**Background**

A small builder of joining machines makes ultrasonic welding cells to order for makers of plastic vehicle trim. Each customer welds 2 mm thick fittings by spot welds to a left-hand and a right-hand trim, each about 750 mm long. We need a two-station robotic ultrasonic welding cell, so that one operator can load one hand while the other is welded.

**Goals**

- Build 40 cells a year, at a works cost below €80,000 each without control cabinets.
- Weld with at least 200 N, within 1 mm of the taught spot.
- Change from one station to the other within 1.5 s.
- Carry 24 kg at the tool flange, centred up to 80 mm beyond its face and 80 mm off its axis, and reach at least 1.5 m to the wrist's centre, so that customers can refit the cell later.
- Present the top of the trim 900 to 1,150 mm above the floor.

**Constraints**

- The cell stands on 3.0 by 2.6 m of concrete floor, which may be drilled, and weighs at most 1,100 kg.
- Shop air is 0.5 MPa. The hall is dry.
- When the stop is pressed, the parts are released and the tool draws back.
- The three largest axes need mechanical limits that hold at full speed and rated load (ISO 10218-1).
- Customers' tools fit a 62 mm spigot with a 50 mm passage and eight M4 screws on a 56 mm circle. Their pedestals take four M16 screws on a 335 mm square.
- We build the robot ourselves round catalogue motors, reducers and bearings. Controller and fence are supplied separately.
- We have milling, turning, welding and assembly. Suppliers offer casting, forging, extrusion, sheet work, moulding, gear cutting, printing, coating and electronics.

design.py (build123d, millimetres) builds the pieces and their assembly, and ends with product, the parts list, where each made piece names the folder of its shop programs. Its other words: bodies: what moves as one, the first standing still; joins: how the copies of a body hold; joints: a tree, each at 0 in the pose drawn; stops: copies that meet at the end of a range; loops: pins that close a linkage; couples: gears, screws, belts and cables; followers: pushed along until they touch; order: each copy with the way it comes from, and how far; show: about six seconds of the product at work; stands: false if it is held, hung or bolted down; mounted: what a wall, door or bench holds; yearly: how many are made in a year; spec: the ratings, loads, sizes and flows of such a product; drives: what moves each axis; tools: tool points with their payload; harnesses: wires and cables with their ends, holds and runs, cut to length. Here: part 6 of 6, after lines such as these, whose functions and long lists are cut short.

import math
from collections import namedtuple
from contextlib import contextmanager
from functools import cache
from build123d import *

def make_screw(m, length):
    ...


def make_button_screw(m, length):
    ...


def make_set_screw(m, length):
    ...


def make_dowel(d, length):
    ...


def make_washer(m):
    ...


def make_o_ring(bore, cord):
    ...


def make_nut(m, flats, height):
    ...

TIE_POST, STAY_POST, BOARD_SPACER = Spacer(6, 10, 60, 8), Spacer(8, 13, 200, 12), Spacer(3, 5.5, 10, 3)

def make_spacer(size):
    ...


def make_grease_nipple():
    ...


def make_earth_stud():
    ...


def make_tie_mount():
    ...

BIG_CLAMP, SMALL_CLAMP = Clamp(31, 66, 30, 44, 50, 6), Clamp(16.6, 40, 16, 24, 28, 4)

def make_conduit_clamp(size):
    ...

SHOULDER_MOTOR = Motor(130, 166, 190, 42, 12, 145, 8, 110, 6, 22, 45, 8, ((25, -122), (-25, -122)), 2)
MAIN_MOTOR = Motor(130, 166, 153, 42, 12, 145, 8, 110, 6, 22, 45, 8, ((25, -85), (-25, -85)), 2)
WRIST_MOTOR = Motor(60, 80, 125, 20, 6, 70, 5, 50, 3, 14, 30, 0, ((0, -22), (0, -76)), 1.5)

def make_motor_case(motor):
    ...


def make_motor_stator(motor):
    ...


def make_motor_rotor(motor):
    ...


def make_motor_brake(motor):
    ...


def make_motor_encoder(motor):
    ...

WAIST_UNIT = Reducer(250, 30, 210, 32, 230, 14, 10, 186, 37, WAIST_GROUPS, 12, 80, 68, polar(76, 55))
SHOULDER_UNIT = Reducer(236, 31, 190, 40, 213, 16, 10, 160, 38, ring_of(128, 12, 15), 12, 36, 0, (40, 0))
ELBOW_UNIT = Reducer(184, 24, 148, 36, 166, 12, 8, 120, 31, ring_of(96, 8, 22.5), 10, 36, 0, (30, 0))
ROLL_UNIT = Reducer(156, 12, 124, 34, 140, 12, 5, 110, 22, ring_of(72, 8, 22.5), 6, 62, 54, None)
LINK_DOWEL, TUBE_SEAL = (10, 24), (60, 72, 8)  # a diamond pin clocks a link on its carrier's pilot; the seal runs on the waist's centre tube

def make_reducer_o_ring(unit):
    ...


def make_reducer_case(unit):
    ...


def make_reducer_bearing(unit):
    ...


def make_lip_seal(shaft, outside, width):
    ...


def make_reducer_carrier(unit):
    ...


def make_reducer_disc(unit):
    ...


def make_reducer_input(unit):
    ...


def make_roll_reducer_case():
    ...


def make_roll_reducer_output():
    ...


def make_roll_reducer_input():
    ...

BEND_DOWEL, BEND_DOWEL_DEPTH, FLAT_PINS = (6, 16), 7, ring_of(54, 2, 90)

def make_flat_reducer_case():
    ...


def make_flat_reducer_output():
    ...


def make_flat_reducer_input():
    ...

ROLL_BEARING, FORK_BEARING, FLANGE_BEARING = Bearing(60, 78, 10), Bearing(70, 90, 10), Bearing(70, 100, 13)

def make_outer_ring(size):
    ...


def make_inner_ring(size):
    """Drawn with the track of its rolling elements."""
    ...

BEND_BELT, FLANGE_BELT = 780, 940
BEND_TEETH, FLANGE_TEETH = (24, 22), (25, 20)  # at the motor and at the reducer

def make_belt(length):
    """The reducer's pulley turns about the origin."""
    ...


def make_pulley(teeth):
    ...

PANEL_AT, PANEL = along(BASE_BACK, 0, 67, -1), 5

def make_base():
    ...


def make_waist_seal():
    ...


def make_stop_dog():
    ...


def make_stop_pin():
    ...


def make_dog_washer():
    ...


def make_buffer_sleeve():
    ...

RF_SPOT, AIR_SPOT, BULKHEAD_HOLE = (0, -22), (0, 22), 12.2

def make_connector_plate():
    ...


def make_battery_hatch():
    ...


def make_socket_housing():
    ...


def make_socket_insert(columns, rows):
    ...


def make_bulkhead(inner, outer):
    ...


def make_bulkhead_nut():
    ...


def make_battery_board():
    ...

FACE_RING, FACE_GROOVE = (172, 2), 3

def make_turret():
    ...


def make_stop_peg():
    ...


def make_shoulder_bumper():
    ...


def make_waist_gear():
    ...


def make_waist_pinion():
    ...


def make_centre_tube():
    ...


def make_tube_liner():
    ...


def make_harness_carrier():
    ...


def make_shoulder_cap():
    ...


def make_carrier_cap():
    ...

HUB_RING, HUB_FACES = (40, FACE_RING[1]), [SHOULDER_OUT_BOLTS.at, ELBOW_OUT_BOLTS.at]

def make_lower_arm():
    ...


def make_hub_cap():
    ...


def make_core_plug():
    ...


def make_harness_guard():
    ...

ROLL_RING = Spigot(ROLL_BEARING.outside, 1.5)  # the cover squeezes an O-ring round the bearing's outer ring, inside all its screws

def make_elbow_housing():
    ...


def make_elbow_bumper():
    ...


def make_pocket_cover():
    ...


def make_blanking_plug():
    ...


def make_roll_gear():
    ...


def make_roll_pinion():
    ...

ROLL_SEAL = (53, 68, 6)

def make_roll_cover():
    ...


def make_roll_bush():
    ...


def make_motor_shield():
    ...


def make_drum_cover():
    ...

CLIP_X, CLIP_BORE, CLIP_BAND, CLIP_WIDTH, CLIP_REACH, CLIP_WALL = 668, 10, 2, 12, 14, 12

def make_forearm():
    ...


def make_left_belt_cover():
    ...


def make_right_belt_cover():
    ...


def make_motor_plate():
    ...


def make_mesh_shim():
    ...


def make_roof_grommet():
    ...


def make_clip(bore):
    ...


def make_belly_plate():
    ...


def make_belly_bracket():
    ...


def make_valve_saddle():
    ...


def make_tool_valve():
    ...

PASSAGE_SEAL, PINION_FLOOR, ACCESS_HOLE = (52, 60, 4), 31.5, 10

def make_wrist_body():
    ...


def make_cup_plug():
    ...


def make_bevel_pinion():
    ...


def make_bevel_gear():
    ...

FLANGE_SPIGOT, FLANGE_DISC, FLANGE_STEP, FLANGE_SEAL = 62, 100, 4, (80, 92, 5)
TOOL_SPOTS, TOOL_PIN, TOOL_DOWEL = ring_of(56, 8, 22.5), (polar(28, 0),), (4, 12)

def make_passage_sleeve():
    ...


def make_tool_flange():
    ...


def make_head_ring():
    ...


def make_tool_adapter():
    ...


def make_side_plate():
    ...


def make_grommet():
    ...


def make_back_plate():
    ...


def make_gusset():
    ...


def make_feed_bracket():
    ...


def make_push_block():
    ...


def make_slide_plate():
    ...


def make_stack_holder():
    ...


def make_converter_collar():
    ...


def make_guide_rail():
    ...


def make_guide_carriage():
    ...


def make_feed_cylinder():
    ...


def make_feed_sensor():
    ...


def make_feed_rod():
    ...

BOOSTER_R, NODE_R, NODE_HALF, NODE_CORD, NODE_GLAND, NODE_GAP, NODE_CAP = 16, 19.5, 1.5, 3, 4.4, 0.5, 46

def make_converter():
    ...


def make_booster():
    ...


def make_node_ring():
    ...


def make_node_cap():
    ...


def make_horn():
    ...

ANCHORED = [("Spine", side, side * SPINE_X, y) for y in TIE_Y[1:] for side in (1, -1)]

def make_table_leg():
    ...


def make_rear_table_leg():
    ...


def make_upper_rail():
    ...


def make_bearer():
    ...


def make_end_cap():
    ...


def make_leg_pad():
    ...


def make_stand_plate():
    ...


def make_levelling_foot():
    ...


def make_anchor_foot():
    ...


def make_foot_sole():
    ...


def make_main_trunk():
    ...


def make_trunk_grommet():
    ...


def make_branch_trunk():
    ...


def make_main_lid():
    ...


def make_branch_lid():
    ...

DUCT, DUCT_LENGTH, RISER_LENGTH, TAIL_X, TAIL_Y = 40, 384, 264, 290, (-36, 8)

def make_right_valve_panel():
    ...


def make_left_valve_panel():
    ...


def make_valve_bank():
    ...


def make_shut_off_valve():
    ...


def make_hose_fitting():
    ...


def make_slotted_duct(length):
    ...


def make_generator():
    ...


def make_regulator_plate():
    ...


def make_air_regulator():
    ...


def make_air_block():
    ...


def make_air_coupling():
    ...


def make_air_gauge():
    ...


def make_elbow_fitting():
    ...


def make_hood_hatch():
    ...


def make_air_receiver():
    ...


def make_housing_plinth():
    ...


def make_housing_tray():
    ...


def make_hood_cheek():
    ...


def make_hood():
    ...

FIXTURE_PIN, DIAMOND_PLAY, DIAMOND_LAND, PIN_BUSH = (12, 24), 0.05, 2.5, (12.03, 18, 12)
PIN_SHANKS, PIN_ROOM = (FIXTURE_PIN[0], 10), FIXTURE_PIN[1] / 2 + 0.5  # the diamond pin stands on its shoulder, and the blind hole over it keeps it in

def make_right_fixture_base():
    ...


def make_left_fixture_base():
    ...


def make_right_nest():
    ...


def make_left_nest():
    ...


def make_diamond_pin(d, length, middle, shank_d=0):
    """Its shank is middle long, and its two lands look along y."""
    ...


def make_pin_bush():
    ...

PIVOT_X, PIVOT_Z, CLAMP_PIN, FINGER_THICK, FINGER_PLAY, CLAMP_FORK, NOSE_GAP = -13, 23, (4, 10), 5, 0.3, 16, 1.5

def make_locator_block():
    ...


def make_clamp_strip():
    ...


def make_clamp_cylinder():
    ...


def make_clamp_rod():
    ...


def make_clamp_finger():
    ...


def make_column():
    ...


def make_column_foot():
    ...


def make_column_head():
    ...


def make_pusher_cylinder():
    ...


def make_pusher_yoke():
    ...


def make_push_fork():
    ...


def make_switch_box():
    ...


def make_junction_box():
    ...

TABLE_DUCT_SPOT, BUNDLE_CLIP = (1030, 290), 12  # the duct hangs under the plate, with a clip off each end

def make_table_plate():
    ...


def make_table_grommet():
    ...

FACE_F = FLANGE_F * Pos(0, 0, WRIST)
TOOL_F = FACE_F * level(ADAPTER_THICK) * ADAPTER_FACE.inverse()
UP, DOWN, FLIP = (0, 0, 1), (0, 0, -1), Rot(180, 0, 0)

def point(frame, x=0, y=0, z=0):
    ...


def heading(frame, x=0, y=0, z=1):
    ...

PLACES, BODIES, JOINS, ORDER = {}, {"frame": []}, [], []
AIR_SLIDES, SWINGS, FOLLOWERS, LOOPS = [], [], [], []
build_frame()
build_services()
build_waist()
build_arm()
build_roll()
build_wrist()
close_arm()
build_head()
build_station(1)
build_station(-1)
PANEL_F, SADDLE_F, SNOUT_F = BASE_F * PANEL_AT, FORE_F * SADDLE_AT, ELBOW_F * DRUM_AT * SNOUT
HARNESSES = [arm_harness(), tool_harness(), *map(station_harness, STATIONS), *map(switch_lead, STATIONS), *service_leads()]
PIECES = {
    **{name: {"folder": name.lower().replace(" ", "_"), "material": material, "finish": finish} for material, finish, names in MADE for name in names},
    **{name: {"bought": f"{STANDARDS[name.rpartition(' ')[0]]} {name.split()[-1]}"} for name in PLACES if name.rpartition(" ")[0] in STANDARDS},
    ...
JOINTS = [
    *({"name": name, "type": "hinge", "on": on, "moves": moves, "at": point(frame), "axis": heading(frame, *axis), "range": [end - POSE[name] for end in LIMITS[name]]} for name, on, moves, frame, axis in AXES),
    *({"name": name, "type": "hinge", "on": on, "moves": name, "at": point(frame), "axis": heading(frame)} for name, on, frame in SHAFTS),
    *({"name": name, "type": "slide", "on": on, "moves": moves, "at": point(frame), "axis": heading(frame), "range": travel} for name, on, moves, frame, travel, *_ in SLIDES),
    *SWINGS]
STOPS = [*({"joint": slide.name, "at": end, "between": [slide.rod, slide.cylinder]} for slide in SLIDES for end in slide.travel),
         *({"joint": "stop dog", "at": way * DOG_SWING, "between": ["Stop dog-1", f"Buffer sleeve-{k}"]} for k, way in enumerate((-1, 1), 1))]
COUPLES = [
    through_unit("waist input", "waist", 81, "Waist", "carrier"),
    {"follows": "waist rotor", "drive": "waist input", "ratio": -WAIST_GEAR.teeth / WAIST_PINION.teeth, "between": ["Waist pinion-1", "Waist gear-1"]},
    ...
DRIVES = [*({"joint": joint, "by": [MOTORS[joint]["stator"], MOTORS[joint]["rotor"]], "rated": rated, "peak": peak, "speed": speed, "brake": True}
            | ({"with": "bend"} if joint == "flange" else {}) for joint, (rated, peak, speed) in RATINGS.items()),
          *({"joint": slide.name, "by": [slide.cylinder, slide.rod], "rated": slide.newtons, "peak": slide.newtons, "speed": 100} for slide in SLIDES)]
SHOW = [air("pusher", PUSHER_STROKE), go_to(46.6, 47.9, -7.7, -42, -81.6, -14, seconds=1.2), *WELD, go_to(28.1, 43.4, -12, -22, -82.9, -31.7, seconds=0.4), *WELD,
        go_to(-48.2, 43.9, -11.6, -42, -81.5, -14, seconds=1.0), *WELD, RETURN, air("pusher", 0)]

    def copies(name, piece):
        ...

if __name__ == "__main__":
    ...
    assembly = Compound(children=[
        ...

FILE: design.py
        *copies("Stand plate", make_stand_plate()),  # Stand plate
        *copies("Table leg", make_table_leg()),  # Table leg
        *copies("Leg pad", make_leg_pad()),  # Leg pad
        *copies("Rear table leg", make_rear_table_leg()),  # Rear table leg
        *copies("Upper rail", make_upper_rail()),  # Upper rail
        *copies("Bearer", make_bearer()),  # Bearer
        *copies("End cap", make_end_cap()),  # End cap
        *copies("Regulator plate", make_regulator_plate()),  # Regulator plate
        *copies("Levelling foot", make_levelling_foot()),  # Levelling foot
        *copies("Foot sole", make_foot_sole()),  # Foot sole
        *copies("Anchor foot", make_anchor_foot()),  # Anchor foot
        *copies("Lock nut", make_nut(16, 24, 14.8)),  # Lock nut
        *copies("Earth stud", make_earth_stud()),  # Earth stud
        *copies("Generator", make_generator()),  # Generator
        *copies("Button screw M6x10", make_button_screw(6, 10)),  # Button screw M6x10
        *copies("Branch trunk", make_branch_trunk()),  # Branch trunk
        *copies("Tie mount", make_tie_mount()),  # Tie mount
        *copies("Branch lid", make_branch_lid()),  # Branch lid
        *copies("Main trunk", make_main_trunk()),  # Main trunk
        *copies("Main lid", make_main_lid()),  # Main lid
        *copies("Trunk grommet", make_trunk_grommet()),  # Trunk grommet
        *copies("Right valve panel", make_right_valve_panel()),  # Right valve panel
        *copies("Left valve panel", make_left_valve_panel()),  # Left valve panel
        *copies("Button screw M6x12", make_button_screw(6, 12)),  # Button screw M6x12
        *copies("Valve bank", make_valve_bank()),  # Valve bank
        *copies("Screw M4x25", make_screw(4, 25)),  # Screw M4x25
        *copies("Slotted duct", make_slotted_duct(DUCT_LENGTH)),  # Slotted duct
        *copies("Short duct", make_slotted_duct(RISER_LENGTH)),  # Short duct
        *copies("Button screw M4x6", make_button_screw(4, 6)),  # Button screw M4x6
        *copies("Shut off valve", make_shut_off_valve()),  # Shut off valve
        *copies("Hose fitting", make_hose_fitting()),  # Hose fitting
        *copies("Air regulator", make_air_regulator()),  # Air regulator
        *copies("Air coupling", make_air_coupling()),  # Air coupling
        *copies("Air block", make_air_block()),  # Air block
        *copies("Air gauge", make_air_gauge()),  # Air gauge
        *copies("Elbow fitting", make_elbow_fitting()),  # Elbow fitting
        *copies("Button screw M5x8", make_button_screw(5, 8)),  # Button screw M5x8
        *copies("Housing tray", make_housing_tray()),  # Housing tray
        *copies("Housing plinth", make_housing_plinth()),  # Housing plinth
        *copies("Hood cheek", make_hood_cheek()),  # Hood cheek
        *copies("Hood", make_hood()),  # Hood
        *copies("Hood hatch", make_hood_hatch()),  # Hood hatch
        *copies("Air receiver", make_air_receiver()),  # Air receiver
        *copies("Base dowel", make_dowel(12, 35)),  # Base dowel
        *copies("Base", make_base()),  # Base
        *copies("Tie post", make_spacer(TIE_POST)),  # Tie post
        *copies("Screw M16x45", make_screw(16, 45)),  # Screw M16x45
        *copies("Stop dog", make_stop_dog()),  # Stop dog
        *copies("Dog washer", make_dog_washer()),  # Dog washer
        *copies("Set screw M8x10", make_set_screw(8, 10)),  # Set screw M8x10
        *copies("Screw M10x16", make_screw(10, 16)),  # Screw M10x16
        *copies("Connector plate", make_connector_plate()),  # Connector plate
        *copies("Socket housing", make_socket_housing()),  # Socket housing
        *copies("Socket insert", make_socket_insert(4, 10)),  # Socket insert
        *copies("Signal insert", make_socket_insert(6, 12)),  # Signal insert
        *copies("Screw M4x8", make_screw(4, 8)),  # Screw M4x8
        *copies("RF bulkhead", make_bulkhead(10, 10)),  # RF bulkhead
        *copies("Bulkhead nut", make_bulkhead_nut()),  # Bulkhead nut
        *copies("Air bulkhead", make_bulkhead(11, 15.5)),  # Air bulkhead
        *copies("Battery hatch", make_battery_hatch()),  # Battery hatch
        *copies("Button screw M4x8", make_button_screw(4, 8)),  # Button screw M4x8
        *copies("Board spacer", make_spacer(BOARD_SPACER)),  # Board spacer
        *copies("Battery board", make_battery_board()),  # Battery board
        *copies("Button screw M3x6", make_button_screw(3, 6)),  # Button screw M3x6
        *copies("Button screw M5x12", make_button_screw(5, 12)),  # Button screw M5x12
        *copies("Waist reducer case", make_reducer_case(WAIST_UNIT)),  # Waist reducer case
        *copies("Waist reducer O ring", make_reducer_o_ring(WAIST_UNIT)),  # Waist reducer O ring
        *copies("Waist reducer seal", make_lip_seal(WAIST_UNIT.output, WAIST_UNIT.output + 10, 7)),  # Waist reducer seal
        *copies("Waist reducer bearing", make_reducer_bearing(WAIST_UNIT)),  # Waist reducer bearing
        *copies("Waist reducer carrier", make_reducer_carrier(WAIST_UNIT)),  # Waist reducer carrier
        *copies("Waist reducer disc", make_reducer_disc(WAIST_UNIT)),  # Waist reducer disc

        *copies("Waist reducer input", make_reducer_input(WAIST_UNIT)),  # Waist reducer input
        *copies("Screw M10x35", make_screw(10, 35)),  # Screw M10x35
        *copies("Waist gear", make_waist_gear()),  # Waist gear
        *copies("Centre tube seal", make_lip_seal(*TUBE_SEAL)),  # Centre tube seal
        *copies("Waist seal", make_waist_seal()),  # Waist seal
        *copies("Turret", make_turret()),  # Turret
        *copies("Link dowel", make_diamond_pin(*LINK_DOWEL, LINK_DOWEL[1] / 2)),  # Link dowel
        *copies("Stop pin", make_stop_pin()),  # Stop pin
        *copies("Stop peg", make_stop_peg()),  # Stop peg
        *copies("Shoulder bumper", make_shoulder_bumper()),  # Shoulder bumper
        *copies("O ring 172x2", make_o_ring(*FACE_RING)),  # O ring 172x2
        *copies("Buffer sleeve", make_buffer_sleeve()),  # Buffer sleeve
        *copies("Screw M12x70", make_screw(12, 70)),  # Screw M12x70
        *copies("Centre tube", make_centre_tube()),  # Centre tube
        *copies("Tube liner", make_tube_liner()),  # Tube liner
        *copies("Grease nipple", make_grease_nipple()),  # Grease nipple
        *copies("Vent plug", make_set_screw(6, 8)),  # Vent plug
        *copies("O ring 110x2", make_o_ring(MAIN_MOTOR.pilot, MAIN_MOTOR.cord)),  # O ring 110x2
        *copies("Main motor case", make_motor_case(MAIN_MOTOR)),  # Main motor case
        *copies("Main motor stator", make_motor_stator(MAIN_MOTOR)),  # Main motor stator
        *copies("Main motor rotor", make_motor_rotor(MAIN_MOTOR)),  # Main motor rotor
        *copies("Main motor brake", make_motor_brake(MAIN_MOTOR)),  # Main motor brake
        *copies("Main motor encoder", make_motor_encoder(MAIN_MOTOR)),  # Main motor encoder
        *copies("Waist pinion", make_waist_pinion()),  # Waist pinion
        *copies("Set screw M6x10", make_set_screw(6, 10)),  # Set screw M6x10
        *copies("Screw M8x25", make_screw(8, 25)),  # Screw M8x25
        *copies("Shoulder reducer case", make_reducer_case(SHOULDER_UNIT)),  # Shoulder reducer case
        *copies("Shoulder reducer O ring", make_reducer_o_ring(SHOULDER_UNIT)),  # Shoulder reducer O ring
        *copies("Shoulder reducer seal", make_lip_seal(SHOULDER_UNIT.output, SHOULDER_UNIT.output + 10, 7)),  # Shoulder reducer seal
        *copies("Shoulder reducer bearing", make_reducer_bearing(SHOULDER_UNIT)),  # Shoulder reducer bearing
        *copies("Shoulder reducer carrier", make_reducer_carrier(SHOULDER_UNIT)),  # Shoulder reducer carrier
        *copies("Shoulder reducer disc", make_reducer_disc(SHOULDER_UNIT)),  # Shoulder reducer disc
        *copies("Shoulder reducer input", make_reducer_input(SHOULDER_UNIT)),  # Shoulder reducer input
        *copies("Shoulder motor case", make_motor_case(SHOULDER_MOTOR)),  # Shoulder motor case
        *copies("Shoulder motor stator", make_motor_stator(SHOULDER_MOTOR)),  # Shoulder motor stator
        *copies("Shoulder motor rotor", make_motor_rotor(SHOULDER_MOTOR)),  # Shoulder motor rotor
        *copies("Shoulder motor brake", make_motor_brake(SHOULDER_MOTOR)),  # Shoulder motor brake
        *copies("Shoulder motor encoder", make_motor_encoder(SHOULDER_MOTOR)),  # Shoulder motor encoder
        *copies("Lower arm", make_lower_arm()),  # Lower arm
        *copies("O ring 40x2", make_o_ring(*HUB_RING)),  # O ring 40x2
        *copies("Washer M12", make_washer(12)),  # Washer M12
        *copies("Screw M12x45", make_screw(12, 45)),  # Screw M12x45
        *copies("Elbow housing", make_elbow_housing()),  # Elbow housing
        *copies("Elbow reducer case", make_reducer_case(ELBOW_UNIT)),  # Elbow reducer case
        *copies("Elbow reducer O ring", make_reducer_o_ring(ELBOW_UNIT)),  # Elbow reducer O ring
        *copies("Elbow reducer seal", make_lip_seal(ELBOW_UNIT.output, ELBOW_UNIT.output + 10, 7)),  # Elbow reducer seal
        *copies("Elbow reducer bearing", make_reducer_bearing(ELBOW_UNIT)),  # Elbow reducer bearing
        *copies("Elbow reducer carrier", make_reducer_carrier(ELBOW_UNIT)),  # Elbow reducer carrier
        *copies("Elbow reducer disc", make_reducer_disc(ELBOW_UNIT)),  # Elbow reducer disc
        *copies("Elbow reducer input", make_reducer_input(ELBOW_UNIT)),  # Elbow reducer input
        *copies("Screw M8x30", make_screw(8, 30)),  # Screw M8x30
        *copies("Elbow bumper", make_elbow_bumper()),  # Elbow bumper
        *copies("Pocket cover", make_pocket_cover()),  # Pocket cover
        *copies("Blanking plug", make_blanking_plug()),  # Blanking plug
        *copies("Washer M10", make_washer(10)),  # Washer M10
        *copies("Screw M10x45", make_screw(10, 45)),  # Screw M10x45
        *copies("Core plug", make_core_plug()),  # Core plug
        *copies("Conduit clamp", make_conduit_clamp(BIG_CLAMP)),  # Conduit clamp
        *copies("Harness guard", make_harness_guard()),  # Harness guard
        *copies("Screw M6x55", make_screw(6, 55)),  # Screw M6x55
        *copies("Harness carrier", make_harness_carrier()),  # Harness carrier
        *copies("Screw M6x50", make_screw(6, 50)),  # Screw M6x50
        *copies("Screw M6x16", make_screw(6, 16)),  # Screw M6x16
        *copies("Shoulder cap", make_shoulder_cap()),  # Shoulder cap
        *copies("Carrier cap", make_carrier_cap()),  # Carrier cap
        *copies("Hub cap", make_hub_cap()),  # Hub cap
        *copies("Screw M4x12", make_screw(4, 12)),  # Screw M4x12
        *copies("Roll reducer case", make_roll_reducer_case()),  # Roll reducer case
        *copies("Roll reducer O ring", make_reducer_o_ring(ROLL_UNIT)),  # Roll reducer O ring
        *copies("Roll reducer output", make_roll_reducer_output()),  # Roll reducer output
        *copies("Roll reducer input", make_roll_reducer_input()),  # Roll reducer input
        *copies("Roll gear", make_roll_gear()),  # Roll gear
        *copies("Screw M5x16", make_screw(5, 16)),  # Screw M5x16
        *copies("Roll bearing outer ring", make_outer_ring(ROLL_BEARING)),  # Roll bearing outer ring
        *copies("Roll bearing inner ring", make_inner_ring(ROLL_BEARING)),  # Roll bearing inner ring
        *copies("O ring 78x1.5", make_o_ring(*ROLL_RING)),  # O ring 78x1.5
        *copies("Roll cover", make_roll_cover()),  # Roll cover
        *copies("Roll seal", make_lip_seal(*ROLL_SEAL)),  # Roll seal
        *copies("Roll bush", make_roll_bush()),  # Roll bush
        *copies("Stay post", make_spacer(STAY_POST)),  # Stay post
        *copies("Screw M4x16", make_screw(4, 16)),  # Screw M4x16
        *copies("O ring 50x1.5", make_o_ring(WRIST_MOTOR.pilot, WRIST_MOTOR.cord)),  # O ring 50x1.5
        *copies("Wrist motor case", make_motor_case(WRIST_MOTOR)),  # Wrist motor case
        *copies("Wrist motor stator", make_motor_stator(WRIST_MOTOR)),  # Wrist motor stator
        *copies("Wrist motor rotor", make_motor_rotor(WRIST_MOTOR)),  # Wrist motor rotor
        *copies("Wrist motor brake", make_motor_brake(WRIST_MOTOR)),  # Wrist motor brake
        *copies("Wrist motor encoder", make_motor_encoder(WRIST_MOTOR)),  # Wrist motor encoder
        *copies("Roll pinion", make_roll_pinion()),  # Roll pinion
        *copies("Set screw M5x8", make_set_screw(5, 8)),  # Set screw M5x8
        *copies("Motor shield", make_motor_shield()),  # Motor shield
        *copies("Button screw M4x10", make_button_screw(4, 10)),  # Button screw M4x10
        *copies("Forearm", make_forearm()),  # Forearm
        *copies("Washer M6", make_washer(6)),  # Washer M6
        *copies("Screw M6x25", make_screw(6, 25)),  # Screw M6x25
        *copies("Wrist body", make_wrist_body()),  # Wrist body
        *copies("Tool flange", make_tool_flange()),  # Tool flange
        *copies("Head ring", make_head_ring()),  # Head ring
        *copies("Flange seal", make_lip_seal(*FLANGE_SEAL)),  # Flange seal
        *copies("Flange bearing outer ring", make_outer_ring(FLANGE_BEARING)),  # Flange bearing outer ring
        *copies("Flange bearing inner ring", make_inner_ring(FLANGE_BEARING)),  # Flange bearing inner ring
        *copies("Bevel gear", make_bevel_gear()),  # Bevel gear
        *copies("Screw M3x20", make_screw(3, 20)),  # Screw M3x20
        *copies("Passage sleeve", make_passage_sleeve()),  # Passage sleeve
        *copies("Passage seal", make_lip_seal(*PASSAGE_SEAL)),  # Passage seal
        *copies("Fork bearing outer ring", make_outer_ring(FORK_BEARING)),  # Fork bearing outer ring
        *copies("Fork bearing inner ring", make_inner_ring(FORK_BEARING)),  # Fork bearing inner ring
        *copies("Bend reducer case", make_flat_reducer_case()),  # Bend reducer case
        *copies("Bend reducer output", make_flat_reducer_output()),  # Bend reducer output
        *copies("Bend reducer input", make_flat_reducer_input()),  # Bend reducer input
        *copies("Bend reducer pulley", make_pulley(BEND_TEETH[1])),  # Bend reducer pulley
        *copies("Flange reducer pulley", make_pulley(FLANGE_TEETH[1])),  # Flange reducer pulley
        *copies("Set screw M4x6", make_set_screw(4, 6)),  # Set screw M4x6
        *copies("Screw M4x10", make_screw(4, 10)),  # Screw M4x10
        *copies("Screw M5x20", make_screw(5, 20)),  # Screw M5x20
        *copies("Washer M5", make_washer(5)),  # Washer M5
        *copies("Bend dowel", make_diamond_pin(*BEND_DOWEL, BEND_DOWEL_DEPTH)),  # Bend dowel
        *copies("Cup plug", make_cup_plug()),  # Cup plug
        *copies("Mesh shim", make_mesh_shim()),  # Mesh shim
        *copies("Flange reducer case", make_flat_reducer_case()),  # Flange reducer case
        *copies("Flange reducer output", make_flat_reducer_output()),  # Flange reducer output
        *copies("Flange reducer input", make_flat_reducer_input()),  # Flange reducer input
        *copies("Bevel pinion", make_bevel_pinion()),  # Bevel pinion
        *copies("Motor plate", make_motor_plate()),  # Motor plate
        *copies("Screw M5x12", make_screw(5, 12)),  # Screw M5x12
        *copies("Bend motor pulley", make_pulley(BEND_TEETH[0])),  # Bend motor pulley
        *copies("Flange motor pulley", make_pulley(FLANGE_TEETH[0])),  # Flange motor pulley
        *copies("Bend belt", make_belt(BEND_BELT)),  # Bend belt
        *copies("Left belt cover", make_left_belt_cover()),  # Left belt cover
        *copies("Right belt cover", make_right_belt_cover()),  # Right belt cover
        *copies("Belly bracket", make_belly_bracket()),  # Belly bracket
        *copies("Button screw M5x16", make_button_screw(5, 16)),  # Button screw M5x16
        *copies("Flange belt", make_belt(FLANGE_BELT)),  # Flange belt
        *copies("Belly plate", make_belly_plate()),  # Belly plate
        *copies("Roof grommet", make_roof_grommet()),  # Roof grommet
        *copies("Line clip", make_clip(CLIP_BORE)),  # Line clip
        *copies("Bundle clip", make_clip(BUNDLE_CLIP)),  # Bundle clip
        *copies("Valve saddle", make_valve_saddle()),  # Valve saddle
        *copies("Tool valve", make_tool_valve()),  # Tool valve
        *copies("Screw M3x25", make_screw(3, 25)),  # Screw M3x25
        *copies("Sensor coupler", make_bulkhead(8, 8)),  # Sensor coupler
        *copies("Small conduit clamp", make_conduit_clamp(SMALL_CLAMP)),  # Small conduit clamp
        *copies("Screw M4x30", make_screw(4, 30)),  # Screw M4x30
        *copies("Drum cover", make_drum_cover()),  # Drum cover
        *copies("Grip nut", make_nut(4, 7, 3.2)),  # Grip nut
        *copies("Tool dowel", make_dowel(*TOOL_DOWEL)),  # Tool dowel
        *copies("Tool diamond pin", make_diamond_pin(*TOOL_DOWEL, TOOL_DOWEL[1] / 2)),  # Tool diamond pin
        *copies("Tool adapter", make_tool_adapter()),  # Tool adapter
        *copies("Side plate", make_side_plate()),  # Side plate
        *copies("Button screw M6x14", make_button_screw(6, 14)),  # Button screw M6x14
        *copies("Gusset", make_gusset()),  # Gusset
        *copies("Screw M4x20", make_screw(4, 20)),  # Screw M4x20
        *copies("Back plate", make_back_plate()),  # Back plate
        *copies("Guide rail", make_guide_rail()),  # Guide rail
        *copies("Guide carriage", make_guide_carriage()),  # Guide carriage
        *copies("Screw M3x12", make_screw(3, 12)),  # Screw M3x12
        *copies("Feed bracket", make_feed_bracket()),  # Feed bracket
        *copies("Feed cylinder", make_feed_cylinder()),  # Feed cylinder
        *copies("Feed sensor", make_feed_sensor()),  # Feed sensor
        *copies("Set screw M3x6", make_set_screw(3, 6)),  # Set screw M3x6
        *copies("Feed rod", make_feed_rod()),  # Feed rod
        *copies("Push block", make_push_block()),  # Push block
        *copies("Slide plate", make_slide_plate()),  # Slide plate
        *copies("Stack holder", make_stack_holder()),  # Stack holder
        *copies("Screw M3x10", make_screw(3, 10)),  # Screw M3x10
        *copies("Booster", make_booster()),  # Booster
        *copies("O ring 32x3", make_o_ring(2 * BOOSTER_R, NODE_CORD)),  # O ring 32x3
        *copies("Node ring", make_node_ring()),  # Node ring
        *copies("Node cap", make_node_cap()),  # Node cap
        *copies("Screw M6x30", make_screw(6, 30)),  # Screw M6x30
        *copies("Converter", make_converter()),  # Converter
        *copies("Converter collar", make_converter_collar()),  # Converter collar
        *copies("Stack stud", make_set_screw(8, 20)),  # Stack stud
        *copies("Horn", make_horn()),  # Horn
        *copies("Grommet", make_grommet()),  # Grommet
        *copies("Table plate", make_table_plate()),  # Table plate
        *copies("Button screw M6x30", make_button_screw(6, 30)),  # Button screw M6x30
        *copies("Table grommet", make_table_grommet()),  # Table grommet
        *copies("Right fixture base", make_right_fixture_base()),  # Right fixture base
        *copies("Screw M10x25", make_screw(10, 25)),  # Screw M10x25
        *copies("Fixture dowel", make_dowel(*FIXTURE_PIN)),  # Fixture dowel
        *copies("Diamond pin", make_diamond_pin(*FIXTURE_PIN, FIXTURE_PIN[1] / 2, PIN_SHANKS[1])),  # Diamond pin
        *copies("Pin bush", make_pin_bush()),  # Pin bush
        *copies("Right nest", make_right_nest()),  # Right nest
        *copies("Screw M8x70", make_screw(8, 70)),  # Screw M8x70
        *copies("Screw M8x110", make_screw(8, 110)),  # Screw M8x110
        *copies("Locator block", make_locator_block()),  # Locator block
        *copies("Clamp cylinder", make_clamp_cylinder()),  # Clamp cylinder
        *copies("Clamp strip", make_clamp_strip()),  # Clamp strip
        *copies("Pivot pin", make_dowel(CLAMP_PIN[0], CLAMP_FORK)),  # Pivot pin
        *copies("Rod pin", make_dowel(*CLAMP_PIN)),  # Rod pin
        *copies("Screw M4x60", make_screw(4, 60)),  # Screw M4x60
        *copies("Clamp rod", make_clamp_rod()),  # Clamp rod
        *copies("Screw M4x55", make_screw(4, 55)),  # Screw M4x55
        *copies("Clamp finger", make_clamp_finger()),  # Clamp finger
        *copies("Column foot", make_column_foot()),  # Column foot
        *copies("Column", make_column()),  # Column
        *copies("Screw M8x20", make_screw(8, 20)),  # Screw M8x20
        *copies("Column head", make_column_head()),  # Column head
        *copies("Pusher cylinder", make_pusher_cylinder()),  # Pusher cylinder
        *copies("Pusher yoke", make_pusher_yoke()),  # Pusher yoke
        *copies("Screw M5x25", make_screw(5, 25)),  # Screw M5x25
        *copies("Push fork", make_push_fork()),  # Push fork
        *copies("Switch box", make_switch_box()),  # Switch box
        *copies("Screw M4x50", make_screw(4, 50)),  # Screw M4x50
        *copies("Left fixture base", make_left_fixture_base()),  # Left fixture base
        *copies("Left nest", make_left_nest()),  # Left nest
        *copies("Junction box", make_junction_box()),  # Junction box
    ])

product = {
    "name": "Two-station robotic ultrasonic welding cell",
    "yearly": 40,
    "pieces": PIECES,
    "bodies": BODIES,
    "joins": JOINS,
    "joints": JOINTS,
    "stops": STOPS,
    "loops": LOOPS,
    "followers": FOLLOWERS,
    "couples": COUPLES,
    "drives": DRIVES,
    "tools": [{"on": "Tool flange-1", "at": point(FACE_F), "payload_kg": 24}],
    "stands": False,
    "mounted": [f"Anchor foot-{k}" for k, _ in enumerate(ANCHORED, 1)],  # bolted to the floor
    "harnesses": HARNESSES,
    "order": ORDER,
    "show": SHOW,
    # Fence, light curtains and stop buttons belong to the site, and the cell must not run without them
    "spec": {"grams": 938000, "mates": [["Base-1", "holes 335"], ["Tool flange-1", "PCD 56"]],
             "loads": [{"on": "Horn-1", "newtons": 245, "way": heading(TOOL_F, *DOWN)}],
             # Elsewhere the air runs in hoses and bought units.
             "flows": [{"of": "air", "bar": 5, "in": point(PANEL_F, *AIR_SPOT, PANEL + 12), "out": point(PANEL_F, *AIR_SPOT, -12), "bore": 2.5}]},
}
